**Background**

Furniture, sign and plastics shops cut large sheets into nested parts. Many still do it with several machines and clamps set by hand. They need a CNC panel router that changes its own tools and finishes a full sheet in one loading.

**Goals**

- Take sheets of 1524 x 3048 mm (5 x 10 ft), up to 35 mm thick, and a load of 500 kg spread over the table. Parts may lie anywhere on the sheet.
- Hold bowed sheets flat without clamps placed by hand.
- Drive cutters with 7.5 kW at up to 24,000 rpm. Holders are ISO 30 and weigh up to 5 kg with their cutter.
- Keep at least four tools ready for unattended changes.
- Drill dowel holes and rout one further profile without waiting for a tool change, over the whole sheet.
- Traverse at 30 m/min along and across the sheet.
- Cut profiles true to 0.2 mm over the sheet.

**Constraints**

- Everything, moving parts included, stays within a bay 6.1 m long and 3.1 m wide. Cables to the control cabinet are excepted.
- Mass is at most 4,000 kg without the cabinet. A fork truck lifts the machine from the operator's side.
- The air is full of MDF dust, and work runs in two shifts.
- The tool head must not drop when power or a single drive element fails.
- The site gives three-phase power through a separate cabinet, air at 7 bar, vacuum from a separate pump through 110 mm pipe, and dust extraction through a 100 mm hose.
- Volume is 60 machines a year. It is a middle-priced product.
- The maker is an ordinary machine builder with fabrication, machining, sheet-metal, painting and assembly shops. Suppliers offer castings, forgings, mouldings, extrusions, electronics and standard motion, air and electrical parts.

---

**What the cut and the bay ask for**

I start with the cutter. At 7.5 kW a suitable spindle gives 6.4 N·m, so a 12.7 mm cutter can push back with 6.4 / 0.00635 = about 1,000 N. That is my worst cutting force in any horizontal direction. The table carries 5,000 N, spread.

The bay settles the layout. If the table moved under a fixed bridge, it would sweep its own 3,072 mm plus 3,100 mm of travel, or 6.17 m, and the bay is 6.1 m. So the table stands still and a gantry moves over it. With its cable loop behind and hold-down in front, the gantry sweeps about 5.48 m. Across, from the pointer beside the drill to the far electrical box, the machine takes about 2.79 m.

**A base that stays straight**

At 60 a year a four-metre casting does not repay its pattern, so the base is a weldment of S235 tube. Three cross tubes, 180 x 350 x 8, stand 1,790 apart under two side beams of 150 x 300 x 10. With the head at one end of the gantry, I estimate 675 kg on one side beam. Midway between feet it sags F·L³/48EI = 6,620 x 1,790³ / (48 x 210,000 x 1.00e8) = 0.04 mm. Walls of 12 mm throughout would take 0.005 mm off that and add about 225 kg, too much once the fence is counted.

Filling the tubes with concrete would damp them. It would also add about 1.3 t to an estimated 3,590 kg and break the 4,000 kg limit, so they stay hollow.

Welding moves everything, so no precision face exists before it. Pads for rails and screw bearings are welded on with 3 mm of spare stock. After stress relief they are milled, ground and drilled. Each X rail lies on six pads of 640 mm, finished as one seat. The legs meet their rail blocks through spacers cut to the measured gap. A shoulder on the leg stands on the spacer, and a lip on the spacer stands on the block, so the gantry's weight does not hang on screw friction.

**Moving a tonne of gantry through dust**

The X rails are size 35 and sit on the outer faces of the side beams, below the table's edge. Rails on high walls would shorten the legs, but they would block side loading.

For the drive I weigh rack and pinion against ball screws. A rack has no whirling limit. But it lies open in MDF dust, and its motors ride on the gantry. At 30 m/min a screw can still serve if it does not whirl, so I take one on each side, 50 mm diameter and 50 mm lead, under a folded cover. A single central screw would let a 1,000 N cut near the sheet's edge twist the gantry with about 760 N·m.

The drives run to 580 mm/s, which turns the screw at 696 rpm. The longest free length, from the middle of a bearing pair to the middle of the nut, is about 3.28 m. A plain 50 mm bar of that length whirls at about 880 rpm with one end free to tilt, and at 1,280 with both ends held. A 25 mm lead would need 1,200 rpm even at 30 m/min, past the first limit and too near the second. With both ends free to tilt the limit falls to about 565 rpm, so each end gets a pair of 7206 bearings. The tail pair can slide 1 mm each way, enough for about 25 K of warming.

Each X servo gives 9.5 N·m through a 2:1 toothed belt: 2π x 9.5 x 2 x 0.9 / 0.05 = 2,150 N. One side alone exceeds the cut. I estimate 1,150 kg moving, and each screw's inertia counts as another 270 kg or so. The pair therefore accelerates at up to about 2.5 m/s² on rated torque, before pulleys and rotors are counted. The motors sit inside the base, and slots in the rear plate tighten the belts.

The gantry beam is a 350 x 450 x 10 tube. Over 1,944 mm between its pads, 1,000 N along X bends it by 0.002 mm. It is sized for room and torsion, and four internal diaphragms keep it square. Y uses the same servo, belt and nut, with two size 25 rails 350 apart.

**A head that must not fall**

The Z slide runs on two size 25 rails with a 32 x 10 screw. Its servo gives 2π x 4.8 x 0.9 / 0.01 = 2,700 N against an estimated 1,100 N of weight. That weight puts 1,100 x 0.01 / 2π = 1.8 N·m on the screw. A brake in the motor alone would lose the head if the belt broke, so a second, 4 N·m brake grips the screw itself.

The spindle is bought: 7.5 kW, 24,000 rpm, ISO 30 with an air-released drawbar. It hangs on a faced aluminium plate, which two jack screws set square before it is clamped. Beside it sit a 2.2 kW router on an air slide and a self-feeding air drill. Fed out, both reach 40 mm below the spindle's cutter, so either can work through a 35 mm sheet alone.

**Holding the sheet, and hiding the tools from what holds it**

Vacuum holds the sheet without clamps. Four zones draw through grooved phenolic grids and two 18 mm MDF boards, the upper of which may be skimmed by 10 mm. A badly bowed sheet leaks before it seals, so something must press it down first. A presser ring round the cutter flattens only a small patch. I use two rubber rollers, 1,440 mm wide on a 1,524 mm sheet, 180 mm before and behind the spindle, plus a row of wheels in front.

The 63 mm cylinders lift with 1,870 N each at 6 bar. They press at 1 bar on the rod side, about 280 N each. Raised, the rollers clear the table by 62 mm.

The rollers sweep 2 mm above the table, so a tool rack standing on it would be hit. A magazine on the gantry would add moving mass. Instead, five acetal forks wait behind the table. Their holders end 14 mm below its surface and rise 200 mm between the rollers for a change. One fork stays empty for the tool in use, so five tools are aboard.

**Making it, wiring it, reaching it**

Most flat plates are laser cut, most covers are folded from 2 mm sheet, and bearing blocks are milled and bored. None of these needs a mould or die of its own. Rails, screws, motors, cylinders, valves and chains are bought.

Gantry lines pass through one chain on the far side. Thirteen lines fill 154 of its 156 mm, so it has no room for an extra. A second chain serves the head, with coiled hoses for its air.

The base is welded, machined, painted and levelled first. Vacuum pipes, tool forks, rails and screws follow, then the table. Beam and legs are squared and dowelled on the bench and lowered over the base. The carriage, hold-down, head and wiring come last. Plugged holes in the legs admit a driver to the inner screws, and rubber couplings let one vacuum valve out alone.

**Check against the brief**

- **Sheet size and thickness:** met. There is 1,554 mm between the side strips, 62 mm under the rollers and 40 mm of cutter. Its flutes are 36 mm long; with 32 mm the shank would rub on a 35 mm sheet.
- **Parts anywhere on the sheet:** met, with 3,100 x 1,600 mm of travel. A full-width sheet has (1,554 - 1,524) / 2 = 15 mm beside each strip, so a 12.7 mm cutter can trim its long edges from outside, if the sheet lies within 2 mm of the middle. On a table 24 mm narrower there would be only 3 mm. A centred sheet's front edge lies 2 mm beyond the spindle's axis, so full-length sheets are laid 9 mm back from the middle.
- **500 kg load:** the table rests on eight cross bearers and both side beams. To be proved by loading.
- **Holding bowed sheets:** to be tested. Small parts need tabs: 100 x 100 mm at half a bar is pressed down with only 500 N.
- **Spindle power, speed and holder:** met by the bought unit. A 5 kg tool at speed is to be tested.
- **Four tools:** met, with five. The forks' grip on a 5 kg tool is to be tested.
- **Second profile and drilling over the whole sheet:** missed. The router stops 322 mm short of the far edge and the drill 512 mm. Where they do reach, both go through a 35 mm sheet. For that the router's bit stands out 8 mm more than the spindle's cutter; without it, sheets over 32 mm would have to wait until the spindle had put its cutter away. More Y travel would widen the machine, and the bay has only 310 mm left. May far-side work fall to the spindle, with a tool change?
- **30 m/min:** not yet shown. The drives reach 34.8 m/min, and 30 needs 600 rpm. The usual limit for a plain bar is 0.8 x 880 = 704 rpm, but the screw's thread root is thinner. Its whirl limit has to be worked out from the root diameter, then tested.
- **0.2 mm accuracy:** not shown. The X servos read only their own shafts, so a screw 6 K warmer than the work errs by 3,048 x 0.0000115 x 6 = 0.21 mm over the sheet. Scales along X, whose readers' cables would need a wider chain, or a correction for the screws' warmth, must be added before the cut is tested.
- **Bay:** met by the machine alone, 5.48 x 2.79 m. The fence must fit into the 620 mm left along the bay and the 310 mm left across it. At 155 mm a side a hand could reach the head through common mesh, so its panels must be closed.
- **Mass:** estimated at 3,590 kg from the pieces' volumes. The fence, 18 m long and 2 m high at a guessed 8 kg/m², adds about 300 kg. That makes 3,890 kg and leaves 110 kg for cables, the slide's air cylinders, the transport lock, any X scales and the added extraction. With 12 mm walls throughout the base it would be about 4,115 kg. To be weighed.
- **Fork lifting:** missed as yet. Marked entries are provided on the operator's side, but the gantry needs a transport lock: its 1,150 kg could roll and tip the load. Where it balances on the forks has to be worked out, for the lock must hold it there. Then the lift is to be tested.
- **Head held on failure:** met for power loss, by two separate brakes; the screw's alone holds 4 N·m against 1.8. Open for belt loss: the screw brake closes only when the drive notices that the motor has lost the weight, and how far the head falls until then has to be worked out. Missed for a broken screw or nut, which has no second path. Two air cylinders, one outside each Z rail, must carry the slide, set just above its weight, with a valve that traps the air on a stop. Two of 50 mm give 2,360 N at 6 bar. Their brackets, regulator and hoses have to be worked out.
- **Dust and two shifts:** missed as yet. Only the near X rail has suction; the far one relies on wipers. The dust hood encloses the spindle alone, so the router and the drill still need extraction of their own. Then running in dust is to be tested.
- **Site connections:** met. The vacuum main is 110 mm and the dust duct 100 mm outside. Air enters at 7 bar through a lockable valve, and keyed plugs bring power from the cabinet.
- **Price:** not costed.

The rollers close to 2 mm above the table, so the working area must be fenced. The fence must come with the machine and stand inside the bay, its gate locked until all motion has stopped. Its panels, the gate for loading and the gate's lock have to be worked out.

The model that follows does not yet contain the slide's two air cylinders, the transport lock, the locked fence, the scales or warmth correction for X, and extraction at the router and drill. They must be in it before release, and the far-side question must be answered.

design.py (build123d, millimetres) builds the pieces and their assembly, and ends with product, the parts list, where each made piece names the folder of its shop programs. Its other words: bodies: what moves as one, the first standing still; joins: how the copies of a body hold; joints: a tree, each at 0 in the pose drawn; stops: copies that meet at the end of a range; couples: gears, screws, belts and cables; cables: drawn only; order: each copy with the way it comes from, and how far; show: about six seconds of the product at work; carries: the load of its use; yearly: how many are made in a year; spec: the ratings, loads, sizes and flows of such a product; drives: what moves each axis; tools: tool points with their payload. Part 1 of 6:

FILE: design.py
"""Moving-gantry CNC router with a 5 x 10 ft vacuum table, roller hold-down and pop-up tool changer."""
import math
from contextlib import contextmanager

from build123d import *


X, Y, Z = Vector(1, 0, 0), Vector(0, 1, 0), Vector(0, 0, 1)
NEAR, FAR = SIDES = (-1, 1)
CUT = Mode.SUBTRACT


def about(middle, width):
    """Both ends of a width, or a pair of holes."""
    return (middle - width / 2, middle + width / 2)


def row(middle, pitch, count):
    return tuple(middle + pitch * (k - (count - 1) / 2) for k in range(count))


def pairs(middles, width):
    return tuple(v for middle in middles for v in about(middle, width))


def grid(xs, ys, zs):
    xs, ys, zs = (v if isinstance(v, (tuple, list)) else (v,) for v in (xs, ys, zs))
    return [(x, y, z) for x in xs for y in ys for z in zs]


def bolt_circle(d, angles, z):
    return [(d / 2 * math.cos(math.radians(a)), d / 2 * math.sin(math.radians(a)), z) for a in angles]


def tan(angle):
    return math.tan(math.radians(angle))


# ---------------------------------------------------------------- sizes
# ISO metric screws
PITCH = {3: 0.5, 4: 0.7, 5: 0.8, 6: 1, 8: 1.25, 10: 1.5, 12: 1.75, 24: 3}
CLEAR = {3: 3.2, 4: 4.5, 5: 5.5, 6: 6.6, 8: 9, 10: 11, 12: 13.5, 24: 26}
COUNTERBORE = {6: (11, 8), 8: (15, 10), 10: (18, 12)}
CAP_HEAD = {3: (5.5, 2.5), 4: (7, 3), 5: (8.5, 4), 6: (10, 5), 8: (13, 6), 10: (16, 8), 12: (18, 10)}
BUTTON_HEAD = {5: (9.5, 2.75, 3), 6: (10.5, 3.3, 4), 10: (17.5, 5.5, 6)}
NUT, WASHER = {5: (8, 4.7), 6: (10, 5.2), 8: (13, 6.8), 10: (16, 8.4), 24: (36, 21.5)}, {6: (6.4, 12), 8: (8.4, 16)}
WASHER_T, WASHER_SEAT = 1.6, (13, 9.6)
LEAD_IN, N7 = 0.5, 0.02
WELD_GAP = 0.2
SKIM, GRIND = 3, 0.5  # stock on the faces that are machined after welding, and what a ground one keeps of it for the wheel
SHEET = 2

# Base
TOE_Z, TOE_Y, FOOT_PITCH, FOOT_SLOPE = 100, 838, 1790, 20
CROSS_W, CROSS_H = 180, 350
BASE_WALL, SIDE_WALL = 8, 10  # of the cross tubes and the side beams
LEVEL_Y, WEB_Y, WEB_T = 775, 692, 8
SOLE = (120, 100, 25)
LEVEL_PAD_D, LEVEL_PAD_H, LEVEL_SEAT, LEVEL_SCREW = 120, 40, 30, 130  # levelling pads
SIDE_Y, SIDE_W, SIDE_H = 690, 150, 300
SIDE_Z = TOE_Z + CROSS_H + SIDE_H / 2
SIDE_SPAN, SIDE_SLOPE, CAP_T = (-2010, 1858), 14, 6
INNER_Y = SIDE_Y - SIDE_W
SKIRT_T, SKIRT_H = 8, 376
END_T = 12
POST_D, POST_L, LONG_POST_L = 20, 60, 90  # cover posts
REAR_COVER_W, REAR_COVER_H, REAR_COVER_DEPTH, REAR_COVER_Z = 1376, 330, 50, 570
REAR_POST_Y, REAR_POST_Z = row(0, 600, 3), (480, 690)
BRACKET_Y, BRACKET_H, BRACKET_T = 1205, 145, 8
SEAT_W, SEAT_T, SEAT_SPAN, CHAIN_GATE = 240, 8, (-73.8, 89.4), 80
INLET, INLET_AT, INLET_HOLES = (56, 90, 70), (-10, 180), 76
CONNECTOR_PLATE, CONNECTOR_Z, CONDUIT_Y, CONDUIT_D = (8, 420, 120), 280, row(-150, 150, 3), 45
GLAND_HOLES, GLAND_T, GLAND_L, GLAND_BORE = 66, 5, 36, 38
CONDUIT_X, CONNECTOR, CONNECTOR_X, CONNECTOR_Y = row(1580, 60, 3), (110, 120, 50), 560, row(-1100, -150, 3)
LOOM_HOLE, LOOM_HOLE_Y, LEAD_HOLE = 50, (150, 370), 30
FORK_PLATE, FORK_PLATE_X = (120, 130, 8), (-820, 460)
DATA_PLATE, DATA_PLATE_AT = 130, ((470, 335), (-790, 1330), (1055, 1273))  # on the base, the beam and the near end cover

# Table
TABLE_X, TABLE_L, TABLE_W, TABLE_T = -548, 3072, 1594, 20  # a cutter passes between a full-width sheet and the side strips
TABLE_PAD, TABLE_PAD_Y, TABLE_PAD_SPAN = (60, 20), 630, (-2030, 1850)
TABLE_Z = SIDE_Z + SIDE_H / 2 + TABLE_PAD[1]
TABLE_SCREW_X = row(0, 400, 8)
ZONE_L = TABLE_L / 4  # four vacuum zones
ZONE_X = row(0, ZONE_L, 4)
GRID_T, GROOVE, GROOVE_PITCH, GROOVES, GRID_SCREWS, PORT_D = 25, 8, 70, 11, 630, 40
SEAL_SEAT, SEAL_T, SEAL_FITTED, LINER = 63.6, 6, 4, (63, 11)
BOARD_T, STRIP = 18, (20, 8)
TABLE_TOP = TABLE_Z + TABLE_T + GRID_T + 2 * BOARD_T
STRIP_SCREWS, FRONT_STRIP_Y, FRONT_STRIP_T = 500, row(0, 600, 3), 3
BOARD_WEAR = 10  # so much may be skimmed off the spoilboard before it is renewed
BEARER, BEARER_WALL, PLENUM_CAP_T = 100, 8, 8
BEARER_X = (*row(TABLE_X, ZONE_L, 3), 930)
MAIN_D, MAIN_WALL, MAIN_Y, MAIN_Z, MAIN_L = 110, 5, -190, 590, 2560
VALVE_D, VALVE_HOLES, VALVE_SPIGOT, BRANCH_L = 50, (58, 90), 70, 106
COUPLING_D, COUPLING_L, COUPLING_CLIPS, COUPLING_Y = 60, 64, 42, (MAIN_Y + BRANCH_L - VALVE_SPIGOT) / 2
STRAP_HOLES, STRAP_T = 150, 3
DECK_X, DECK_STEP_X, DECK_END, DECK_RISE, DECK_T = 994, 1120, 1950, 64, 4
DECK_SCREW_X = row(1500, 300, 3)

# Profile rails: width, height, screw, pitch, counterbore and its depth. Blocks: length, width, height, underside, hole square, thread depth
RAIL_35, BLOCK_35 = (34, 29, 8, 80, 14, 12), (112, 70, 55, 7.5, 50, 12)
RAIL_25, BLOCK_25 = (23, 22, 6, 60, 11, 9), (84, 48, 40, 5.5, 35, 9)
X_RAIL_X, X_RAIL_Z, X_RAIL_L, X_RAIL_HOLES = -70, 670, 3960, 48
X_PAD, X_PADS = (640, 45, 15), 6  # the rail pads are welded on in lengths that the mill takes, and ground as one
Y_RAIL_Z, Y_RAIL_L, Y_RAIL_HOLES = (1120, 1470), 2160, 36
Y_SEAT, Y_PAD, Y_PADS = (60, 80, 6), (720, 30, 9), 3
Z_RAIL_Y, Z_RAIL_Z, Z_RAIL_L, Z_RAIL_HOLES, RISER = about(0, 220), 1410, 720, 12, (30, 40)

# Travels
X_RANGE, Y_RANGE, Z_RANGE = (-2420, 680), (-10, 1590), (-110, 170)
AUX_STROKE, HOOD_STROKE, LIFT_STROKE, POCKET_STROKE = 125, 100, 60, 200
SWITCHES_AT = {"piggyback": (-15, -46, (-25, 100)), "drill": (0, 41, (420, 545)), "lift": (39.5, 0, (-89, -29)), "pocket": (0, -57, (-230, -30))}

# Ball screw drives of X and Y, along z from the driven bearing block's outer face
SCREW_D, SCREW_LEAD, SCREW_HEIGHT = 50, 50, 58
X_SCREW_L, X_SCREW_Z, X_NUT_X = 3500, 550, 964
Y_SCREW_L, Y_SCREW_Z = 2240, 1321
REACH = Y_SEAT[1] + Y_PAD[2] + BLOCK_25[2]
BLOCK_TOP, BLOCK_W, BLOCK_T, BLOCK_SHOULDER = 42, 110, 50, 54
BLOCK_HOLES_Y, BLOCK_HOLES_Z = about(0, 86), about(-BLOCK_T / 2, 26)
BEARING_06, BEARING_05, BEARING_04 = (30, 46, 62, 16), (25, 39, 52, 15), (20, 27, 42, 12)  # 7206, 7205, 6004
BEARING_CAP, CAP_HOLES, BEARING_PAD = 84, 64, (60, 12)
FLOAT, NIP = 1, 0.5  # the tail pair slides so far each way as the screw warms; a thrust pair stands so far proud for its cap to clamp
BEARING_SEAT = 2 * (BEARING_06[3] + FLOAT)
# DIN 69051-5 nuts: body, length, flange, flats, flange thickness, bolt circle, screw, hole angles
NUT_50 = (75, 110, 110, 85, 18, 93, 10, (*row(90, 30, 4), *row(270, 30, 4)))
NUT_32 = (50, 50, 80, 62, 14, 65, 8, (*row(90, 45, 3), *row(270, 45, 3)))
NUT_BRACKET_W, NUT_BRACKET_T, NUT_FOOT, NUT_SHIM = 92, 60, (-70, -26), 2
NUT_FOOT_Y, NUT_FOOT_Z = (-59, -37), about(0, 36)
X_BUFFER = (75, 11, 50)  # met 36 past each end of the travel; the drives stop the gantry in 26
BUFFER_AT, BUFFER_D, BUFFER_L, LUG_T, LOCKNUT_L = (-28, -72), 40, 40, 20, 9
LIMIT, Y_OVERTRAVEL = 3, 10  # past each end of the travel the limit switch trips, and then the buffer is met
SWITCH_D, SWITCH_L, SWITCH_GAP, SWITCH_NUT, SWITCH_DROP = 12, 36, 2, 4, 45  # the switches come out below the screws
SERVO, SERVO_FLANGE, SERVO_PILOT, SERVO_CIRCLE, SERVO_L, BRAKE_SERVO_L = 130, 14, 110, 145, 210, 245
SERVO_ANGLES, BELT_TAKE_UP, SERVO_FACE, SERVO_SOCKETS, SOCKET_OUT = (45, 135, 225, 315), 6, -2, (70, 22), 90
SHAFT_D, SHAFT_L, KEY, KEY_L, KEY_SEAT, KEYWAY = 22, 55, 6, 28, 7.5, 13.8  # DIN 6885
BELT_PITCH, BELT_W, BELT_BACK, PITCH_LINE, TOOTH_D, TOOTH_DEPTH = 8, 20, 2.4, 0.7, 5.4, 3.4  # HTD 8M
SMALL_TEETH, LARGE_TEETH, PULLEY_L, PULLEY_FACE, PULLEY_HUB, FLANGE_T = 22, 44, 39, 22, 64, 3
BELT_CENTRES, Z_BELT_CENTRES = 307, 152
Y_MOTOR_BACK = 133
Y_MOTOR_UP = math.sqrt(BELT_CENTRES ** 2 - Y_MOTOR_BACK ** 2)

# Screw covers: depth from the mounting face, and heights from the screw's axis
GUARD_DEPTH, GUARD_FLANGE, GUARD_ROOT, GUARD_SLOPE, GUARD_HEM, GUARD_SCREW = 115, 94, 73, 5, -20, 87
X_GUARD_L, X_GUARD_X, Y_GUARD_L, Y_GUARD_Y = 1700, (-811, 890), 1124, about(0, 1126)
X_GUARD_HOLES, Y_GUARD_HOLES = row(0, 520, 4), row(0, 480, 3)
GUARD_PORT, GUARD_PORT_D = (730, 12), 20
END_BOX_X, END_BOX_L, END_BOX_DEPTH, END_BOX_SLOPE, END_BOX_HEM, END_BOX_HOLES = 1742, 186, 122, 4, -74, (25, 95)
END_BOX_PORTS, END_BOX_PORT_Z = (117, 145), 24

# Gantry
LEG_X, LEG_L, LEG_Y, LEG_Z, LEG_T, LEG_BEND = 1030, 400, 1124, (500, 1030), 10, 12
LEG_PLATE_T, LEG_PLATE_X, LEG_PORT = 22, (-370, 300), (70, 270)
LEG_PLATE_Y = SIDE_Y + REACH
LEG_ROOT = LEG_PLATE_Y + LEG_PLATE_T
LEG_W = LEG_Y - LEG_ROOT
X_BLOCK_X = (-290, 90)
SPACER = (80, 70, REACH - X_PAD[2] - BLOCK_35[2])
LAND_SHOULDER, SPACER_LIP, SPACER_CHAMFER = 50, 5, 1  # the leg's shoulder lies so far above the rail's middle
ACCESS_D = 14  # plugged holes, for a driver to reach the screws inside the leg
ACCESS_AT = grid(about(LEG_X + X_BLOCK_X[1], BLOCK_35[4]), 0, about(X_RAIL_Z, BLOCK_35[4])) + [(X_NUT_X + u, 0, X_SCREW_Z + NUT_FOOT_Y[1]) for u in NUT_FOOT_Z]
BEAM_X, BEAM_Z, BEAM_W, BEAM_H, BEAM_L, BEAM_WALL = 1075, 1295, 350, 450, 2260, 10
BEAM_FRONT, BEAM_BACK = about(BEAM_X, BEAM_W)
BEAM_TOP = BEAM_Z + BEAM_H / 2
LEG_CAP, BEAM_PAD, BEAM_PAD_Y, BEAM_BOLTS = (424, 298, 22), (290, 250, 18), 972, (230, 180)
CABLE_HOLE, CAP_HOLE, PAD_HOLE, HAND_HOLE = 80, 100, 110, (200, 240)
DIAPHRAGM_Y, DIAPHRAGM_T = row(0, 540, 4), 6
END_COVER_X, END_COVER_W, END_COVER_H, END_COVER_LAP = 1013, 472, 492, 8
END_POSTS = (280, 340)
FINGER_GUARD, FINGER_GUARD_X, FINGER_GUARD_HOLES = (120, 160), END_COVER_X - END_COVER_W / 2 + 14, 140
BOX_PULL, BOX_PULL_AT = (32, 79), (995, 1345)
MOTOR_HOOD_X, MOTOR_HOOD_Y, MOTOR_HOOD, MOTOR_HOOD_HOLES = 1069, 1050, (372, 310, 161), (1000, 1200)
MOTOR_HOOD_Z = BEAM_TOP + 162
BOARD, BOARD_HOLES, BOARD_AT, STANDOFF = (140, 70, 1.6), (128, 58), (40, -110), 10
SENSOR_PLUGS, SUPPLY_PLUG, SIGNAL_PLUG = grid(row(7, 14, 7), 20, 0), (-62, 14, 0), (-56, -26, 0)
EARTH_AT = {"base": (60, 180), "gantry": (140, -70), "carriage": (320, 120), "slide": (-260, 320), "router": (-20, 20)}
LOOM_X, LOOM_Z, LOOM_WINDOW = 1130, (1315, BEAM_TOP + 30), (126, 54)
OILER_AT, OILER_HOLES = (255, 850), (50, 226)
DISTRIBUTOR, DISTRIBUTOR_HOLES, DISTRIBUTOR_AT = (84, 24, 16), 70, {"carriage": (170, 1600), "slide": (0, 1700)}
PUMP_AT, PUMP_OUT, PUMP_PLATE, PUMP_HOLES = (-1100, 1380), 80, (15, 200, 110), (170, 70)
PIPE_DROP, PIPE_D, PIPE_PITCH, PIPE_THREAD = 125, 26.4, 1.814, 12  # G3/4
TRAP_Y, TRAP_L, LINE_FILTER_Y = (-925, -745), 60, -540
PUMP_PORT, FILTER_PORT = 90, 55
CLIP_Y, CLIP_Z, CLIP_EAR = row(-85, 500, 4), 1485, 14  # the pump lead's clips
FILTER_FOOT, BARB_AT, BARB_THREAD, BARB_L = (126, 45), (690, 745), 20, 43
SHORT_NIPPLE, LONG_NIPPLE = TRAP_Y[0] - TRAP_L / 2 - PUMP_AT[0] - PUMP_PORT, TRAP_Y[1] - TRAP_Y[0] - TRAP_L
REAR_VALVE_AT, REAR_FILTER_Y, REAR_FILTER_Z = (-300, 1310), row(450, 120, 3), 1440
VALVE_PITCH, VALVES, HEAD_VALVES, FILTER_HOLES = 25, 5, 8, 70
VALVE_BANK_HOLES, HEAD_BANK_HOLES = VALVE_PITCH * (VALVES + 1), VALVE_PITCH * (HEAD_VALVES + 1)
BANK_END, HEAD_BANK_END = VALVE_BANK_HOLES / 2 + 10, HEAD_BANK_HOLES / 2 + 10
SERVICE_POST, SERVICE_POST_Y, SERVICE_POST_L = 50, 1100, 490

# Energy chains: width, depth, link pitch, and their centre lines with corner radii
TAB_L, TAB_T, TAB_HOLES = 60, 7, 90
X_CHAIN, X_CHAIN_Y, X_CHAIN_Z, X_CHAIN_LOW, X_CHAIN_SLOPE = (180, 50, 62), LEG_ROOT + SEAT_W / 2, 160, 27, 15
X_CHAIN_LINE = [(0, X_CHAIN_Z), ((X_CHAIN_Z - X_CHAIN_LOW) / tan(X_CHAIN_SLOPE), X_CHAIN_LOW, 1200), (1060, X_CHAIN_LOW, 420),
                (1330, 380, 300), (1330, 655, 120), (910, 655)]  # it hangs in one bight, bent one way only
Y_CHAIN, Y_CHAIN_LIES_TO = (250, 60, 75), -300
Y_CHAIN_LINE = [(800, BEAM_TOP + 30), (-1350, BEAM_TOP + 30, 234), (-1350, 2020, 234), (-830, 2020)]
Y_CHAIN_SPLIT = (Y_CHAIN_LIES_TO, Y_CHAIN_LINE[0][1])
LOOP, LOOP_AT, LOOP_TILT = (150, 50, 62), (770, 1220), 45
LOOP_LINE = [(25, 110), (25, 480, 160), (670, 0, 260), (670, -345, 190), (25, -345, 225), (25, -110)]

# Roller frame
ARM_Y, ARM_Z, ARM, ARM_FRONT = 1010, 850, (120, 100, 8), -145
ARM_FLANGE, ARM_BOLTS = (12, 150, 190), (80, 150)
ARM_BACK = LEG_X - LEG_L / 2 - ARM_FLANGE[0]
UPRIGHT_H, TIE = 350, (50, 150, 5)
FRAME_PORT_D, UPRIGHT_PORT, ARM_PORT = 12, (-14, 46), (-70, -25)
HOOD_X, HOOD_Z, HOOD_W, HOOD_H, HOOD_L, HOOD_T, HOOD_BEND = (170, 530), 965, 210, 60, 2158, 6, 8
HOOD_SKIRT, HOOD_RELIEF, HOOD_PAD = 130, 30, (176, 60, 12)
ROLLER_D, ROLLER_TUBE, ROLLER_L, ROLLER_GAP = 100, (70, 5), 1450, 2  # fully down, a roller clears the bare table by the gap
ROLLER_DROP = HOOD_Z - TABLE_TOP - ROLLER_GAP - ROLLER_D / 2
HANGER_Y, HANGER_T, PLUG_RIM = 745, 10, 3
WHEEL_X, WHEEL_D, WHEEL_W, WHEEL_Y, WHEEL_GAP = -325, 220, 55, row(0, 100, 14), 0.5
WHEEL_Z = TABLE_TOP + WHEEL_GAP + WHEEL_D / 2
GUIDE_D, GUIDE_L, GUIDE_SPREAD, BUSH_D, BUSH_L, BUSH_RIM = 20, 228, 130, 25, 16, (34, 4)
SWING_L, SWING_W, SWING_REST, SWING, SWING_STOP_R, SWING_PLAY = 355, 60, 5, 7, 100, 0.5
WHEEL_TIE, WHEEL_TIE_R = (40, 3), 200
PIVOT = Pos(WHEEL_X, 0, WHEEL_Z) * Rot(0, SWING_REST, 0) * Pos(SWING_L, 0, 0)
SWING_PINS = (PIVOT.position, (PIVOT * Rot(0, SWING / 2, 0) * Pos(-SWING_STOP_R, 0, 0)).position)
WHEEL_LUG_Y = HANGER_Y + HANGER_T + BUSH_RIM[1] + SWING_PLAY
LIFT_BODY, LIFT_L, LIFT_HOLES, LIFT_ROD = 77, 110, 60, 20
ARM_VALVE_X = 350

# Head
HEAD_Y, HEAD_W, HEAD_T = -780, 450, 25
CARRIAGE_BACK = BEAM_FRONT - REACH
CARRIAGE_FACE = CARRIAGE_BACK - HEAD_T
CARRIAGE_Z, Y_BLOCK_Y = (1040, 1785), about(0, 330)
Z_SCREW_HEIGHT, Z_SCREW_D, Z_SCREW_LEAD = 40, 32, 10
Z_SCREW_X = CARRIAGE_FACE - Z_SCREW_HEIGHT
Z_BLOCK_TOP, Z_TOP_T, Z_FOOT_T, Z_FOOT_Z, Z_CAP_HOLES = 36, 40, 24, 1353, (50, 56)
Z_NUT_Z, Z_NUT_T, Z_NUT_HOLES, Z_NUT_BACK, Z_BUFFER = 1500, 52, (84, 28), 33, (45, 17)
Z_SWITCH_Y, Z_SWITCH_Z = 40, (1388, 1724)
BRAKE_W, BRAKE_T, BRAKE_STUB, BRAKE_FLAT, BRAKE_LEAD = 70, 35, (15, 22), 6, (78, 1420)
SLIDE_BACK = CARRIAGE_FACE - RISER[1] - BLOCK_25[2]
SLIDE_FACE = SLIDE_BACK - HEAD_T
SLIDE_Z, Z_BLOCK_Z = (1150, 1800), (1210, 1550)
LINE_HOLE, OIL_RISE, Z_NUT_OIL = 9, 70, (68, Z_NUT_Z - NUT_32[4] / 2)  # ways for the oil lines
MOTOR_PLATE, MOTOR_PLATE_BOLTS = (540, 300), (-135, -105, 105, 135)
Z_GUARD, Z_GUARD_HOLES = (230, 132, 57), ((0, 175), about(0, 162))
HOUSING_X, HOUSING_Y, HOUSING_H, HOUSING_T = (870, 1250), (-250, 275), 185, 3
HOUSING_Z = CARRIAGE_Z[1] + END_T + POST_L
HOUSING_POSTS, HOUSING_HOLE, HOUSING_WINDOW = ((960, 1170), about(0, 240)), (-90, 190), (80, 55)
HOUSING_HOLE_D = 70
HEAD_FILTER_Y, HEAD_FITTING_Z, HEAD_VALVE_Y = (-195, 165), 140, -15
STAND_Y, STAND_W, STAND_T, STAND_HOLES = -20, 70, 4, 180
SPINDLE_X, GAUGE_Z, SPINDLE_W = 350, 1035, 143
SPINDLE_STEPS = (10, 109, 122, 343.5, 464, 538.5)  # nose, flange, body, cylinder cover, fan, top
HOLDER_SENSOR_Z, SENSOR_DEPTH = (380, 420), 20
T_SLOTS, T_SLOT, T_NUT_Z, SPINDLE_KEY_Z = 80, (10.2, 9, 17, 17), (150, 310), (205, 275)
TAPER_D, TAPER_L, HOLDER_D, HOLDER_GROOVE = 31.75, 47.8, 50, (44.3, -13, -9.2)  # ISO 30, DIN 69871
HOLDER_L, CUTTER_D, CUTTER_L, CUTTER_OUT = 63, 12.7, 76, 40
ROUTER_BIT_MORE = 8  # the router's bit is so much longer, to go through a sheet while the spindle's cutter stays above it
COLLET_D, COLLET_L, COLLET_NOSE, COLLET_THREAD, COLLET_NUT_L, CHUCK_FACE = 33, 40, 8, 40, 22.5, 12  # ER32, DIN 6499
TOOL_PLATE_X = SPINDLE_X + SPINDLE_W / 2
TOOL_PLATE_Z, TOOL_PLATE_W, WING_Y, WING_TOP = (1155, 1700), 600, -535, 1385
PLATE_T, FACING = 20, 2.5  # the tool plate and the rail risers are faced by so much on both sides
CHEEK_Z, CHEEK_BOLT_Z = (1235, 1700), (1270, 1470, 1630)
TRAM_HOLE, TRAM_SEAT, PEG_Z, PEG_D, PEG_DEPTH, PEG_HOLE = 10.5, (19, 10), 1675, 8, 15, 12
CHEEK_L = SLIDE_FACE - TOOL_PLATE_X - PLATE_T
SIDE_COVER_Z, SIDE_COVER_HOLES = (1432, 1830), (about(0, 110), (1500, 1640))
FRONT_COVER_Z, FRONT_COVER, FRONT_COVER_HOLES = (1240, 1860), (200, 400, 35), (about(0, 440), (1300, 1600))
DUST_Z, DUST_PLATE, DUST_ROD_X, DUST_ROD_Y, DUST_ROD = 1130, (140, 400, 8), -25, 275, 10  # fully down, the plate passes over the roller arms
DUCT_Y, DUCT, BRUSH_H, BRUSH_HOLES = 135, (100, 3, 760), 100, (126, 160)
MOUNT_T, MOUNT_W, MOUNT_HOLES = 15, 50, 26
ROD_GUIDE, ROD_GUIDE_Z, ROD_GUIDE_HOLES, DUCT_GUIDE_HOLES = (25, 40), 1175, 22, 80
PIGGY_Y, PIGGY_Z, PIGGY_HOLES, PIGGY_FEET, PIGGY_SLIDE, PIGGY_AXIS = -370, 1262, (50, 180), (102, 160), 45, 45
DRILL_X, DRILL_Y, DRILL_D, DRILL_Z = 320, -560, 80, (1130, 1865)
DRILL_BIT_L, DRILL_SHANK = 105, 27  # fed out, it goes through a sheet while the spindle's cutter stays above it
ROUTER_NOSE, ROUTER_TOP, CHUCK_NOSE, CHUCK_SCREW_Z, SHANK_FLAT = -197, 108, -35, -20, 4
CLAMP_W, CLAMP_H, CLAMP_GAP, SADDLE_DEPTH, CLAMP_DEPTH, CLAMP_HOLES = 116, 70, 1, 66, 52, (98, 40)
SADDLE_BOLTS, SHELF_Y, SHELF_BOLTS = (about(0, 56), 55), (44, 120), (60, 105)
POINTER_ARM_R, POINTER_ARM_W, POINTER_ARM_T, POINTER_REACH = 100, 60, 40, 20
GROMMETS = {"Base": (LEAD_HOLE, SIDE_WALL), "Cross tube": (LOOM_HOLE, BASE_WALL), "Web": (CABLE_HOLE, WEB_T), "Leg": (CAP_HOLE, LEG_CAP[2]),
            "Beam": (CABLE_HOLE, BEAM_WALL), "Loom": (LOOM_HOLE, BEAM_WALL), "Housing": (HOUSING_HOLE_D, HOUSING_T)}

# Tool changer
POCKET_X = SPINDLE_X + X_RANGE[1]
POCKET_Y, POCKET_Z, FORK_REACH = row(-50, 220, 5), 765, 88
FORK_W, FORK_T, FORK_HOLES, FORK_PLAY, FORK_MOUTH = 62, 12, (24, 60), 0.2, 43.5
POCKET_BODY, POCKET_HOLES, POCKET_PLATE, TOOL_BAR_Z = (48, 112, 250), (44, 50), 12, 590
FORK_Z = POCKET_Z + sum(HOLDER_GROOVE[1:]) / 2 - FORK_T / 2
SETTER_D, SETTER_H, SETTER_HOLES = 40, 70, 54

# ---------------------------------------------------------------- features
FEATURES = []  # stock, skimmed faces, holes and turned profiles of the piece last built, for the programs


def corners(points, closed):
    """Lines and arcs through points (u, v), or (u, v, radius) at a rounded corner."""
    spots, stops, edges = [Vector(*p[:2]) for p in points], [], []
    for k, (point, spot) in enumerate(zip(points, spots)):
        if len(point) == 2:
            stops.append((spot,))
            continue
        back, ahead = (spots[k - 1] - spot).normalized(), (spots[(k + 1) % len(spots)] - spot).normalized()
        half = math.acos(back.dot(ahead)) / 2
        leg = point[2] / math.tan(half)
        stops.append((spot + back * leg, spot + (back + ahead).normalized() * point[2] * (1 / math.sin(half) - 1), spot + ahead * leg))
    for k, stop in enumerate(stops):
        if len(stop) == 3:
            edges.append(Edge.make_three_point_arc(*stop))
        following = stops[(k + 1) % len(stops)][0]
        if (closed or k + 1 < len(stops)) and (following - stop[-1]).length > 1e-6:
            edges.append(Edge.make_line(stop[-1], following))
    return Wire(edges)


def outline(*points):
    with BuildSketch(mode=Mode.PRIVATE) as sketch:
        add(Face(corners(points, True)))
    return sketch.sketch


def oblong(u, v, radius=0):
    return outline(*[(a, b, radius) if radius else (a, b) for a, b in ((u[0], v[0]), (u[1], v[0]), (u[1], v[1]), (u[0], v[1]))])


def octagon(width, corner):
    a, b = width / 2, width / 2 - corner
    return outline((a, -b), (a, b), (b, a), (-b, a), (-a, b), (-a, -b), (-b, -a), (b, -a))


def hexagon(flats):
    with BuildSketch(mode=Mode.PRIVATE) as sketch:
        RegularPolygon(flats / 2, 6, major_radius=False)
    return sketch.sketch


def discs(d, *middles):
    with BuildSketch(mode=Mode.PRIVATE) as sketch:
        with Locations(*[m[:2] for m in middles or [(0, 0)]]):
            Circle(d / 2)
    return sketch.sketch


def slots(width, length, angle, *middles):
    with BuildSketch(mode=Mode.PRIVATE) as sketch:
        with Locations(*[m[:2] for m in middles]):
            SlotOverall(length, width, rotation=angle)
    return sketch.sketch


def prism(sketch, axis, span, mode=Mode.ADD):
    """Extrudes a sketch along x (drawn in y, z), y (drawn in x, z) or z (drawn in x, y)."""
    plane, way = {"x": (Plane.YZ, X), "y": (Plane.XZ, Y), "z": (Plane.XY, Z)}[axis]
    extrude(sketch.moved(Pos(way * min(span)) * plane.location), max(span) - min(span), dir=way, mode=mode)


def block(x, y, z, mode=Mode.ADD):
    prism(oblong(x, y), "z", z, mode)


def skim(x, y, z, up):
    """Machines this block of stock off the face that looks toward up."""
    FEATURES.append(dict(kind="skim", low=tuple(map(min, (x, y, z))), high=tuple(map(max, (x, y, z))), up=up))
    block(x, y, z, CUT)


def turned(*profile, mode=Mode.ADD):
    """Revolves points (diameter, z) about z."""
    FEATURES.append(dict(kind="turned", profile=profile))
    revolve(outline(*[(p[0] / 2, *p[1:]) for p in profile]).moved(Plane.XZ.location), Axis.Z, mode=mode)


def stock(axis, span, w, h=None, wall=0, slopes=(0, 0)):
    """A sawn length about the axis: flat bar or box tube w x h, or bar or tube of diameter w. slopes lean the ends along the axis as z rises."""
    FEATURES.append(dict(kind="stock", axis=axis, span=span, w=w, h=h, wall=wall, slopes=slopes))
    long = (span[0] - h, span[1] + h) if any(slopes) else span
    prism(oblong(about(0, w), about(0, h), 2 * wall) if h else discs(w), axis, long)
    if wall:
        prism(oblong(about(0, w - 2 * wall), about(0, h - 2 * wall), wall) if h else discs(w - 2 * wall), axis, long, CUT)
    if any(slopes):
        ends = [(span[k] + z * tan(slopes[k]), z) for k, z in ((0, -h), (1, -h), (1, h), (0, h))]
        prism(outline(*ends), "y" if axis == "x" else "x", about(0, 2 * w), Mode.INTERSECT)


def sink(points, along, profile, **sizes):
    """Cuts one round profile (diameter, depth) at each point."""
    FEATURES.extend(dict(kind="hole", at=tuple(p), along=tuple(along), **sizes) for p in points)
    section = Wire.make_polygon([(d / 2, 0, depth) for d, depth in [(0, 0), *profile]])
    tool = Solid.revolve(Face(section), 360, Axis.Z)
    add([tool.moved(Plane(p, z_dir=along).location) for p in points], mode=CUT)


def drill(points, along, d, depth, counterbore=None, countersink=0, ream=False):
    """Through holes."""
    mouth = [(d, 0)]
    if counterbore:
        mouth = [(counterbore[0], 0), counterbore, (d, counterbore[1])]
    if countersink:
        mouth = [(countersink, 0), (d, (countersink - d) / 2)]
    sink(points, along, [*mouth, (d, depth), (0, depth)], d=d, depth=depth, counterbore=counterbore, countersink=countersink, ream=ream)


def dowel_hole(points, along, d, depth):
    """Blind reamed holes."""
    sink(points, along, [(d, 0), (d, depth + 1), (0, depth + 1 + 0.3 * d)], d=d, depth=depth, ream=True)


def tap(points, along, size, depth, blind=False, pitch=None):
    """Tapped holes; a blind one is drilled three pitches deeper."""
    pitch = pitch or PITCH[size]
    core, deep = round(size - pitch + 0.01, 1), depth + 3 * pitch
    foot = [(core, depth), (core, deep), (0, deep + 0.3 * core)] if blind else [(0, depth)]
    sink(points, along, [(size, 0), (size, depth), *foot], d=core, depth=depth, tap=size, pitch=pitch, blind=blind and deep)


def seat(z, d, depth, x=0, y=0):
    """A bored seat with a lead-in, down from the face at z."""
    sink([(x, y, z)], -Z, [(d + 2 * LEAD_IN, 0), (d, LEAD_IN), (d, depth), (0, depth)], d=d, depth=depth, seat=True)


def folded(line, axis, span, t, radius=None):
    """Sheet of thickness t, folded along a middle line."""
    radius = radius or t
    spots = [Vector(*p) for p in line]
    ways = [(b - a).normalized() for a, b in zip(spots, spots[1:])]
    faces = {1: [], -1: []}
    for k, spot in enumerate(spots):
        before, after = ways[max(k - 1, 0)], ways[min(k, len(ways) - 1)]
        mitre = Z.cross(before + after) / (1 + before.dot(after))
        for side, face in faces.items():
            p = spot + mitre * (side * t / 2)
            inside = before.cross(after).Z * side > 0
            face.append((p.X, p.Y) if k in (0, len(ways)) else (p.X, p.Y, radius if inside else radius + t))
    prism(outline(*faces[1], *faces[-1][::-1]), axis, span)


def tray(w, h, depth, t=SHEET):
    """A cover with its outer face on z = 0 and four flanges folded down."""
    for axis, across, along in (("y", w, h), ("x", h, w)):
        a, b = about(0, across - t)
        folded([(a, -depth), (a, -t / 2), (b, -t / 2), (b, -depth)], axis, about(0, along - 6 * t), t)


def servo_mount(axis, span, middle, angle):
    """Pilot and screw slots for a 130 flange, along which the belt is tightened."""
    prism(slots(SERVO_PILOT + 0.4, SERVO_PILOT + BELT_TAKE_UP, angle, middle), axis, span, CUT)
    holes = [(middle[0] + u, middle[1] + v) for u, v, _ in bolt_circle(SERVO_CIRCLE, SERVO_ANGLES, 0)]
    prism(slots(CLEAR[8], CLEAR[8] + BELT_TAKE_UP, angle, *holes), axis, span, CUT)


def support_holes(origin, length):
    """Along a ball screw: where its two bearing blocks are screwed down."""
    return (*[origin + z for z in BLOCK_HOLES_Z], *[origin - length - z for z in BLOCK_HOLES_Z])


def switch_places(nut, travel, home):
    """Along a ball screw: the two limit switches and the home switch."""
    edge = NUT_BRACKET_T / 2 + LIMIT
    return (nut + travel[0] - edge, nut + travel[1] + edge, nut + travel[home])


X_DRIVE_X, Y_DRIVE_Y = SIDE_SPAN[1] - SERVO_FACE, BEAM_L / 2 - SERVO_FACE
X_SWITCH_X, Y_SWITCH_Y = switch_places(X_NUT_X, X_RANGE, 1), switch_places(HEAD_Y, Y_RANGE, 0)
X_SWITCH_Z, Y_SWITCH_Z, LEAD_HOLE_X = X_SCREW_Z - SWITCH_DROP, Y_SCREW_Z - SWITCH_DROP, (X_SWITCH_X[0], sum(X_SWITCH_X[1:]) / 2)
Y_MOTOR_X, Y_MOTOR_Z = BEAM_FRONT - SCREW_HEIGHT + Y_MOTOR_BACK, Y_SCREW_Z + Y_MOTOR_UP
LOOP_PLACE = Pos(BEAM_BACK, *LOOP_AT) * Rot(LOOP_TILT, 0, 0)
LOOP_HOLES = grid(0, about(0, 2 * LOOP_LINE[0][1] - TAB_L), about(0, TAB_HOLES))


# ---------------------------------------------------------------- base
def cross_tube():
    half = TOE_Y - CROSS_H / 2 * tan(FOOT_SLOPE)
    stock("y", (-half, half), CROSS_W, CROSS_H, BASE_WALL, (FOOT_SLOPE, -FOOT_SLOPE))
    drill(grid(0, about(0, 2 * LEVEL_Y), -CROSS_H / 2), Z, CLEAR[24], BASE_WALL)


def make_cross_tube():
    with BuildPart() as piece:
        cross_tube()
        drill(grid(0, 0, -CROSS_H / 2), Z, 10, BASE_WALL)  # vent
    return piece.part


def make_middle_cross_tube():
    """The cables run through it from the conduits to the X chain, and out of its top into the base."""
    with BuildPart() as piece:
        cross_tube()
        drill(grid(CROSS_W / 2, CONDUIT_Y, CONNECTOR_Z - TOE_Z - CROSS_H / 2), -X, LOOM_HOLE, BASE_WALL)
        drill(grid(0, LOOM_HOLE_Y, CROSS_H / 2), -Z, LOOM_HOLE, BASE_WALL)
    return piece.part


def foot_web():
    inset = 2 * (BASE_WALL + WELD_GAP)
    prism(oblong(about(0, CROSS_W - inset), about(0, CROSS_H - inset), BASE_WALL), "y", about(0, WEB_T))


def make_foot_web():
    with BuildPart() as piece:
        foot_web()
    return piece.part


def make_cable_web():
    with BuildPart() as piece:
        foot_web()
        drill([(0, WEB_T / 2, 0)], -Y, CABLE_HOLE, WEB_T)
    return piece.part


def make_foot_sole():
    with BuildPart() as piece:
        block(about(0, SOLE[0]), about(0, SOLE[1]), (0, SOLE[2]))
        tap([(0, 0, SOLE[2])], -Z, 24, SOLE[2])
    return piece.part


def make_levelling_pad():
    with BuildPart() as piece:
        turned((0, LEVEL_SEAT), (25, LEVEL_SEAT), (25, LEVEL_PAD_H - 1), (27, LEVEL_PAD_H), (60, LEVEL_PAD_H),
               (LEVEL_PAD_D, 16), (LEVEL_PAD_D, 1), (LEVEL_PAD_D - 2, 0), (0, 0))
    return piece.part


def side_beam(side):
    face, screw = side * SIDE_W / 2, X_SCREW_Z - SIDE_Z
    guard_x = [x + u for x in X_GUARD_X for u in X_GUARD_HOLES] + [END_BOX_X + u for u in END_BOX_HOLES]
    with BuildPart() as piece:
        stock("x", SIDE_SPAN, SIDE_W, SIDE_H, SIDE_WALL, (-SIDE_SLOPE, 0))
        drill(grid(support_holes(X_DRIVE_X, X_SCREW_L), face, [screw + v for v in BLOCK_HOLES_Y]), Y * -side, CLEAR[12], SIDE_WALL)  # run-out for the pads' taps
        tap(grid(guard_x, face, screw + GUARD_SCREW), Y * -side, 5, SIDE_WALL)
        tap(grid(X_SWITCH_X, face, X_SWITCH_Z - SIDE_Z), Y * -side, SWITCH_D, SIDE_WALL, pitch=1)
        drill(grid(LEAD_HOLE_X, -face, X_SWITCH_Z - SIDE_Z), Y * side, LEAD_HOLE, SIDE_WALL)  # the switch leads go straight through
    return piece.part


def make_near_side_beam():
    return side_beam(NEAR)


def make_far_side_beam():
    return side_beam(FAR)


def make_side_beam_cap():
    with BuildPart() as piece:
        prism(oblong(about(0, SIDE_W - 8), about(0, SIDE_H), 20), "x", (-CAP_T, 0))
    return piece.part


def make_rear_plate():
    with BuildPart() as piece:
        block((0, END_T), about(0, 2 * SIDE_Y - 8), about(0, SIDE_H - 8))
        for side in SIDES:
            servo_mount("x", (0, END_T), (side * (SIDE_Y + SCREW_HEIGHT - BELT_CENTRES), X_SCREW_Z - SIDE_Z), 0)
    return piece.part


def make_skirt():
    with BuildPart() as piece:
        block(about(0, FOOT_PITCH - CROSS_W), about(0, SKIRT_T), (0, SKIRT_H))
    return piece.part


def make_fork_plate():
    """Marks where a truck's forks go under the base."""
    w, length, t = FORK_PLATE
    with BuildPart() as piece:
        prism(outline((-w / 2, 0), (-w / 2, -length, 15), (w / 2, -length, 15), (w / 2, 0)), "z", (-t, 0))
    return piece.part


def make_bearer():
    with BuildPart() as piece:
        stock("y", about(0, 2 * INNER_Y), BEARER, BEARER, BEARER_WALL)
        tap(grid(0, about(MAIN_Y, STRAP_HOLES), -BEARER / 2), Z, 6, BEARER_WALL)
    return piece.part


def make_plenum():
    """A bearer that leads one zone's vacuum from its valve to two grids."""
    with BuildPart() as piece:
        stock("y", about(0, 2 * (INNER_Y - PLENUM_CAP_T)), BEARER, BEARER, BEARER_WALL)
        drill(grid(0, about(0, TABLE_W / 2), BEARER / 2), -Z, PORT_D, BEARER_WALL)
        drill(grid(0, 0, -BEARER / 2), Z, PORT_D, BEARER_WALL)
        tap(grid(about(0, VALVE_HOLES[0]), about(0, VALVE_HOLES[1]), -BEARER / 2), Z, 6, BEARER_WALL)
    return piece.part


def make_plenum_cap():
    with BuildPart() as piece:
        prism(oblong(about(0, BEARER + 24), (-BEARER / 2 - 30, BEARER / 2), 6), "y", about(0, PLENUM_CAP_T))
    return piece.part


def make_tool_bar():
    with BuildPart() as piece:
        stock("y", about(0, 2 * INNER_Y), BEARER, BEARER, BEARER_WALL)
        tap(grid(-BEARER / 2, pairs([y + FORK_REACH for y in POCKET_Y], POCKET_HOLES[0]), about(0, POCKET_HOLES[1])), X, 6, BEARER_WALL)
        tap(grid(BEARER / 2, about(0, VALVE_BANK_HOLES), 0), -X, 6, BEARER_WALL)
    return piece.part


def rail_pad(pad, rail, holes):
    """Its seat is cut on the finished weldment; the stock left along its lower edge is the rail's shoulder."""
    length, w, t = pad
    top = (t + SKIM) / 2
    with BuildPart() as piece:
        stock("x", about(0, length), w, t + SKIM)
        skim(about(0, length + 2), (rail[0] / 2 - 50, rail[0] / 2), (top - SKIM, top), Z)
        tap(grid(row(0, rail[3], holes), 0, top - SKIM), -Z, rail[2], t)
    return piece.part


def make_rail_pad():
    return rail_pad(X_PAD, RAIL_35, X_RAIL_HOLES // X_PADS)


def make_bearing_pad():
    """Cut in one setting with the rail seats; the walls of its slot take the screw's thrust."""
    w, t = BEARING_PAD
    top = (t + SKIM) / 2
    with BuildPart() as piece:
        stock("x", about(0, BLOCK_W), w, t + SKIM)
        skim(about(0, BLOCK_W + 2), about(0, BLOCK_T + 0.1), (top - SKIM, top), Z)
        tap(grid(BLOCK_HOLES_Y, [z + BLOCK_T / 2 for z in BLOCK_HOLES_Z], top - SKIM), -Z, 10, t)
    return piece.part


def make_table_pad():
    w, t = TABLE_PAD
    with BuildPart() as piece:
        stock("x", TABLE_PAD_SPAN, w, t)
        tap(grid([TABLE_X + x for x in TABLE_SCREW_X], 0, t / 2), -Z, 8, t)
        tap(grid(DECK_SCREW_X + about(POCKET_X, SETTER_HOLES), 0, t / 2), -Z, 6, t)
    return piece.part


def make_stop_lug():
    root, half = -SCREW_HEIGHT - BUFFER_AT[0], BUFFER_D / 2
    with BuildPart() as piece:
        prism(outline((root, -half), (half, -half, 16), (half, half, 16), (root, half)), "z", about(0, LUG_T))
        tap([(0, 0, LUG_T / 2)], -Z, 8, LUG_T)
    return piece.part


def cover_post(length):
    with BuildPart() as piece:
        stock("z", (0, length), POST_D)
        tap([(0, 0, length)], -Z, 6, 14, blind=True)
    return piece.part


def make_cover_post():
    return cover_post(POST_L)


def make_long_cover_post():
    return cover_post(LONG_POST_L)


def bracket_side():
    reach = BRACKET_Y - BRACKET_T - TOE_Y
    prism(outline((0, 0), (reach, 0), (reach, BRACKET_H), (-BRACKET_H * tan(FOOT_SLOPE), BRACKET_H)), "x", about(0, BRACKET_T))


def make_chain_bracket_side():
    with BuildPart() as piece:
        bracket_side()
    return piece.part


def make_chain_bracket_gate():
    """The side through which the X chain leaves its bracket."""
    with BuildPart() as piece:
        bracket_side()
        prism(oblong(about(X_CHAIN_Y - TOE_Y, X_CHAIN[0] + 10), about(0, 2 * CHAIN_GATE), 6), "x", about(0, BRACKET_T), CUT)
    return piece.part


def make_chain_bracket_end():
    with BuildPart() as piece:
        prism(oblong(about(0, CROSS_W), (0, BRACKET_H), 4), "y", (-BRACKET_T, 0))
    return piece.part


def make_chain_seat():
    """The bracket's floor. It slopes the way the chain hangs, and carries the air inlet and the main earth lug."""
    with BuildPart() as piece:
        block(SEAT_SPAN, (-SEAT_W / 2, BRACKET_Y - BRACKET_T - X_CHAIN_Y), (-SEAT_T, 0))
        tap(grid(-TAB_L / 2, about(0, TAB_HOLES), 0) + grid(about(INLET_AT[0], INLET_HOLES), INLET_AT[1], 0) + [(*EARTH_AT["base"], 0)], -Z, 6, SEAT_T)
    return piece.part


def make_leg_chain_seat():
    """No longer than the end bracket, so that the chain can bend down right behind it."""
    with BuildPart() as piece:
        block((-TAB_L, 0), about(0, SEAT_W), (-SEAT_T, 0))
        tap(grid(-TAB_L / 2, about(0, TAB_HOLES), 0), -Z, 6, SEAT_T)
    return piece.part


def make_connector_plate():
    t, w, h = CONNECTOR_PLATE
    with BuildPart() as piece:
        prism(oblong(about(CONDUIT_Y[1], w), about(0, h), 10), "x", (0, t))
        tap(grid(t, pairs(CONDUIT_Y, GLAND_HOLES), about(0, GLAND_HOLES)), -X, 5, t)
        drill(grid(t, CONDUIT_Y, 0), -X, LOOM_HOLE, t)
    return piece.part


def make_data_plate():
    with BuildPart() as piece:
        prism(oblong(about(0, DATA_PLATE), about(0, DATA_PLATE), 5), "z", (0, 1))
    return piece.part


# ---------------------------------------------------------------- table
def make_table_plate():
    with BuildPart() as piece:
        block(about(0, TABLE_L), about(0, TABLE_W), (0, TABLE_T))
        drill(grid(ZONE_X, about(0, TABLE_W / 2), TABLE_T), -Z, SEAL_SEAT, TABLE_T)
        drill(grid(TABLE_SCREW_X, about(0, 2 * TABLE_PAD_Y), TABLE_T), -Z, CLEAR[8], TABLE_T, countersink=18)
        tap(grid(pairs(ZONE_X, GRID_SCREWS), pairs(about(0, TABLE_W / 2), GRID_SCREWS), TABLE_T), -Z, 6, TABLE_T)
        tap(grid(-TABLE_L / 2, FRONT_STRIP_Y, TABLE_T / 2), X, 6, 14, blind=True)
    return piece.part


def make_port_seal():
    """Closed-cell foam at each end of a port liner, squeezed by a third."""
    with BuildPart() as piece:
        stock("z", about(0, SEAL_T), LINER[0], wall=LINER[1])
    return piece.part


def make_port_liner():
    """Leads the vacuum through the table plate, from plenum to grid."""
    with BuildPart() as piece:
        stock("z", (SEAL_FITTED, TABLE_T - SEAL_FITTED), LINER[0], wall=LINER[1])
    return piece.part


def make_vacuum_grid():
    lines = row(0, GROOVE_PITCH, GROOVES)
    length = lines[-1] - lines[0] + GROOVE
    with BuildPart() as piece:
        stock("x", about(0, ZONE_L), TABLE_W / 2, GRID_T)
        prism(slots(GROOVE, length, 0, *grid(0, lines, 0)), "z", (GRID_T / 2 - GROOVE, GRID_T), CUT)
        prism(slots(GROOVE, length, 90, *grid(lines, 0, 0)), "z", (GRID_T / 2 - GROOVE, GRID_T), CUT)
        drill([(0, 0, GRID_T / 2)], -Z, PORT_D, GRID_T)
        drill(grid(about(0, GRID_SCREWS), about(0, GRID_SCREWS), GRID_T / 2), -Z, CLEAR[6], GRID_T, WASHER_SEAT)
        tap(grid(about(0, STRIP_SCREWS), TABLE_W / 4 - STRIP[0] / 2, GRID_T / 2), -Z, 6, GRID_T)
    return piece.part


def porous_board():
    """Light MDF, through whose bare faces the vacuum draws; its edges are sealed. It lies dry, under the side strips."""
    with BuildPart() as piece:
        stock("y", about(0, TABLE_W), ZONE_L, BOARD_T)  # one board to a zone, to suit the saw
        drill(grid(about(0, STRIP_SCREWS), about(0, TABLE_W - STRIP[0]), BOARD_T / 2), -Z, CLEAR[6], BOARD_T)
    return piece.part


def make_bleeder_board():
    return porous_board()


def make_spoilboard():
    return porous_board()


def make_side_strip():
    with BuildPart() as piece:
        stock("x", about(0, TABLE_L), *STRIP)
        drill(grid(pairs(ZONE_X, STRIP_SCREWS), 0, STRIP[1] / 2), -Z, CLEAR[6], STRIP[1], countersink=13.5)
    return piece.part


def make_front_strip():
    """Edges the table just below its top, so that the rollers pass; its slots let it down as the spoilboard wears."""
    with BuildPart() as piece:
        prism(oblong(about(0, TABLE_W), (0, TABLE_TOP - TABLE_Z - 1), 3), "x", (-FRONT_STRIP_T, 0))
        prism(slots(CLEAR[6], CLEAR[6] + BOARD_WEAR, 90, *grid(FRONT_STRIP_Y, (TABLE_T + BOARD_WEAR) / 2, 0)), "x", (-FRONT_STRIP_T, 0), CUT)
    return piece.part


def make_vacuum_main():
    with BuildPart() as piece:
        stock("x", about(0, MAIN_L), MAIN_D, wall=MAIN_WALL)
        drill(grid(ZONE_X, MAIN_D / 2, 0), -Y, PORT_D, 4 * MAIN_WALL)
    return piece.part


def make_rear_deck():
    """Its raised front strip has an opening for each tool pocket, and one for the tool setter."""
    step, end, mid = DECK_STEP_X - DECK_X, DECK_END - DECK_X, DECK_T / 2
    with BuildPart() as piece:
        folded([(0, DECK_RISE), (step, DECK_RISE), (step, mid), (end, mid), (end, -28)], "y", about(0, 2 * SIDE_Y), DECK_T)
        for y in POCKET_Y:
            prism(oblong((-20, POCKET_X - DECK_X + FORK_W / 2 + 6), (y - 29, y + FORK_REACH + 59), 6), "z", about(DECK_RISE, 10), CUT)
        drill([(POCKET_X - DECK_X, TABLE_PAD_Y, DECK_RISE + mid)], -Z, SETTER_D + 4, DECK_T)
        drill(grid([x - DECK_X for x in DECK_SCREW_X], about(0, 2 * TABLE_PAD_Y), DECK_T), -Z, CLEAR[6], DECK_T)
    return piece.part


# ---------------------------------------------------------------- screw drives
def make_bearing_block():
    foot = SCREW_HEIGHT - BEARING_PAD[1]
    with BuildPart() as piece:
        prism(oblong((-foot, BLOCK_TOP), about(0, BLOCK_W), 2), "z", (-BLOCK_T, 0))
        drill([(0, 0, 0)], -Z, BLOCK_SHOULDER, BLOCK_T)
        seat(0, BEARING_06[2], BEARING_SEAT)
        tap(grid(about(0, CAP_HOLES), about(0, CAP_HOLES), 0), -Z, 6, 13, blind=True)
        drill(grid(BLOCK_TOP, BLOCK_HOLES_Y, BLOCK_HOLES_Z), -X, CLEAR[10], BLOCK_TOP + foot)
    return piece.part


def make_bearing_spacer():
    """At the driven end only: through it the cap clamps the outer rings."""
    t = 2 * FLOAT + NIP
    with BuildPart() as piece:
        prism(discs(BEARING_06[2] - 0.4), "z", (0, t))
        drill([(0, 0, t)], -Z, BLOCK_SHOULDER, t)
    return piece.part


def make_bearing_cap():
    with BuildPart() as piece:
        prism(oblong(about(0, BEARING_CAP), about(0, BEARING_CAP), 8), "z", (0, CAP_T))
        drill([(0, 0, CAP_T)], -Z, BLOCK_SHOULDER, CAP_T)
        drill(grid(about(0, CAP_HOLES), about(0, CAP_HOLES), CAP_T), -Z, CLEAR[6], CAP_T)
    return piece.part

def nut_bracket(hand, toe):
    """Its foot reaches out under the screw cover's lower edge."""
    half, foot, top = NUT_BRACKET_W / 2, REACH - SCREW_HEIGHT - NUT_SHIM, NUT_BRACKET_T / 2
    under = [(-half, toe, 3)] if toe == NUT_FOOT[0] else [(-half, toe, 3), (0, toe, 10)]
    shape = [*under, (foot, NUT_FOOT[0], 1), (foot, NUT_FOOT[1], 1), (half, NUT_FOOT[1], 10), (half, NUT_50[2] / 2, 8), (-half, NUT_50[2] / 2, 8)]
    with BuildPart() as piece:
        prism(outline(*[(u, hand * v, radius) for u, v, radius in shape[::hand]]), "z", (-top, top))
        seat(top, NUT_50[0], NUT_BRACKET_T)
        tap(bolt_circle(NUT_50[5], NUT_50[7], top), -Z, NUT_50[6], 20, blind=True)
        tap(grid(foot, [hand * v for v in NUT_FOOT_Y], NUT_FOOT_Z), -X, 10, 20, blind=True)
    return piece.part


def make_nut_bracket():
    return nut_bracket(1, NUT_FOOT[0])


def make_far_nut_bracket():
    return nut_bracket(-1, NUT_FOOT[0])


def make_y_nut_bracket():
    """Its toe meets the buffers, clear of the nut's flange and screws."""
    return nut_bracket(1, BUFFER_AT[1] - BUFFER_D / 2)


def make_nut_shim():
    """Ground to the gap that is measured at its nut bracket, so that the nut takes no side load."""
    with BuildPart() as piece:
        prism(oblong(about(0, NUT_BRACKET_T), NUT_FOOT, 2), "z", (0, NUT_SHIM + GRIND))
        drill(grid(NUT_FOOT_Z, NUT_FOOT_Y, 0), Z, CLEAR[10], NUT_SHIM + GRIND)
        skim(about(0, NUT_BRACKET_T + 2), (NUT_FOOT[0] - 1, 0), (NUT_SHIM, NUT_SHIM + GRIND), Z)
    return piece.part


def make_x_buffer():
    """Round the screw, on each bearing block; the nut's end face meets it."""
    d, wall, length = X_BUFFER
    with BuildPart() as piece:
        stock("z", (-length, 0), d, wall=wall)
    return piece.part


def pulley_d(teeth):
    return teeth * BELT_PITCH / math.pi - 2 * PITCH_LINE


def pulley(teeth):
    """The toothed end is at z = 0. The small pulley's hub is its inner flange."""
    d = pulley_d(teeth)
    with BuildPart() as piece:
        turned((SHAFT_D, -LEAD_IN), (SHAFT_D + 2 * LEAD_IN, 0), (d, 0), (d, -PULLEY_FACE), (PULLEY_HUB, -PULLEY_FACE),
               (PULLEY_HUB, 1 - PULLEY_L), (PULLEY_HUB - 2, -PULLEY_L), (SHAFT_D + 2 * LEAD_IN, -PULLEY_L), (SHAFT_D, LEAD_IN - PULLEY_L))
        with BuildSketch():
            with PolarLocations(d / 2, teeth):
                SlotOverall(2 * TOOTH_DEPTH, TOOTH_D)
        extrude(amount=-PULLEY_FACE, mode=CUT)
        block((0, KEYWAY), about(0, KEY), (-PULLEY_L, 0), CUT)
        tap([(0, PULLEY_HUB / 2, -(PULLEY_L + PULLEY_FACE) / 2)], -Y, 6, (PULLEY_HUB - SHAFT_D) / 2 + 1)
    return piece.part


def make_small_pulley():
    return pulley(SMALL_TEETH)


def make_large_pulley():
    return pulley(LARGE_TEETH)


def make_pulley_flange():
    with BuildPart() as piece:
        prism(discs(PULLEY_HUB), "z", (0, FLANGE_T))
        drill([(0, 0, FLANGE_T)], -Z, CLEAR[6], FLANGE_T)
    return piece.part


def guard(span, depth, slope, hem, holes, side=FAR):
    """A screw cover on the face y = 0, with the screw's axis at z = 0."""
    mid = side * SHEET / 2
    folded([(mid, GUARD_FLANGE), (mid, GUARD_ROOT), (side * depth, GUARD_ROOT - depth * tan(slope)), (side * depth, hem)], "x", span, SHEET)
    drill(grid(holes, 0, GUARD_SCREW), Y * side, CLEAR[5], SHEET)


def x_screw_cover(hand):
    with BuildPart() as piece:
        guard(about(0, X_GUARD_L), GUARD_DEPTH, GUARD_SLOPE, GUARD_HEM, X_GUARD_HOLES)
        drill([(hand * GUARD_PORT[0], GUARD_DEPTH + SHEET / 2, GUARD_PORT[1])], -Y, GUARD_PORT_D, SHEET)
    return piece.part


def make_x_screw_cover():
    return x_screw_cover(1)


def make_mirrored_x_screw_cover():
    return x_screw_cover(-1)


def make_y_screw_cover():
    with BuildPart() as piece:
        guard(about(0, Y_GUARD_L), GUARD_DEPTH, GUARD_SLOPE, GUARD_HEM, Y_GUARD_HOLES)
    return piece.part


def end_box(side):
    wall, back = side * END_BOX_DEPTH, END_BOX_L + 4
    with BuildPart() as piece:
        guard((0, END_BOX_L), END_BOX_DEPTH, END_BOX_SLOPE, END_BOX_HEM, END_BOX_HOLES, side)
        folded([(END_BOX_L / 2, wall), (back, wall), (back, 0)], "z", (END_BOX_HEM, GUARD_ROOT - 13), SHEET)
        folded([(wall, 0), (wall, END_BOX_HEM - 5), (side * 10, END_BOX_HEM - 5)], "x", (0, END_BOX_L), SHEET)
        drill(grid(END_BOX_PORTS, wall + side * SHEET / 2, END_BOX_PORT_Z), Y * -side, 11, SHEET)
    return piece.part


def make_near_pulley_box():
    return end_box(NEAR)


def make_far_pulley_box():
    return end_box(FAR)
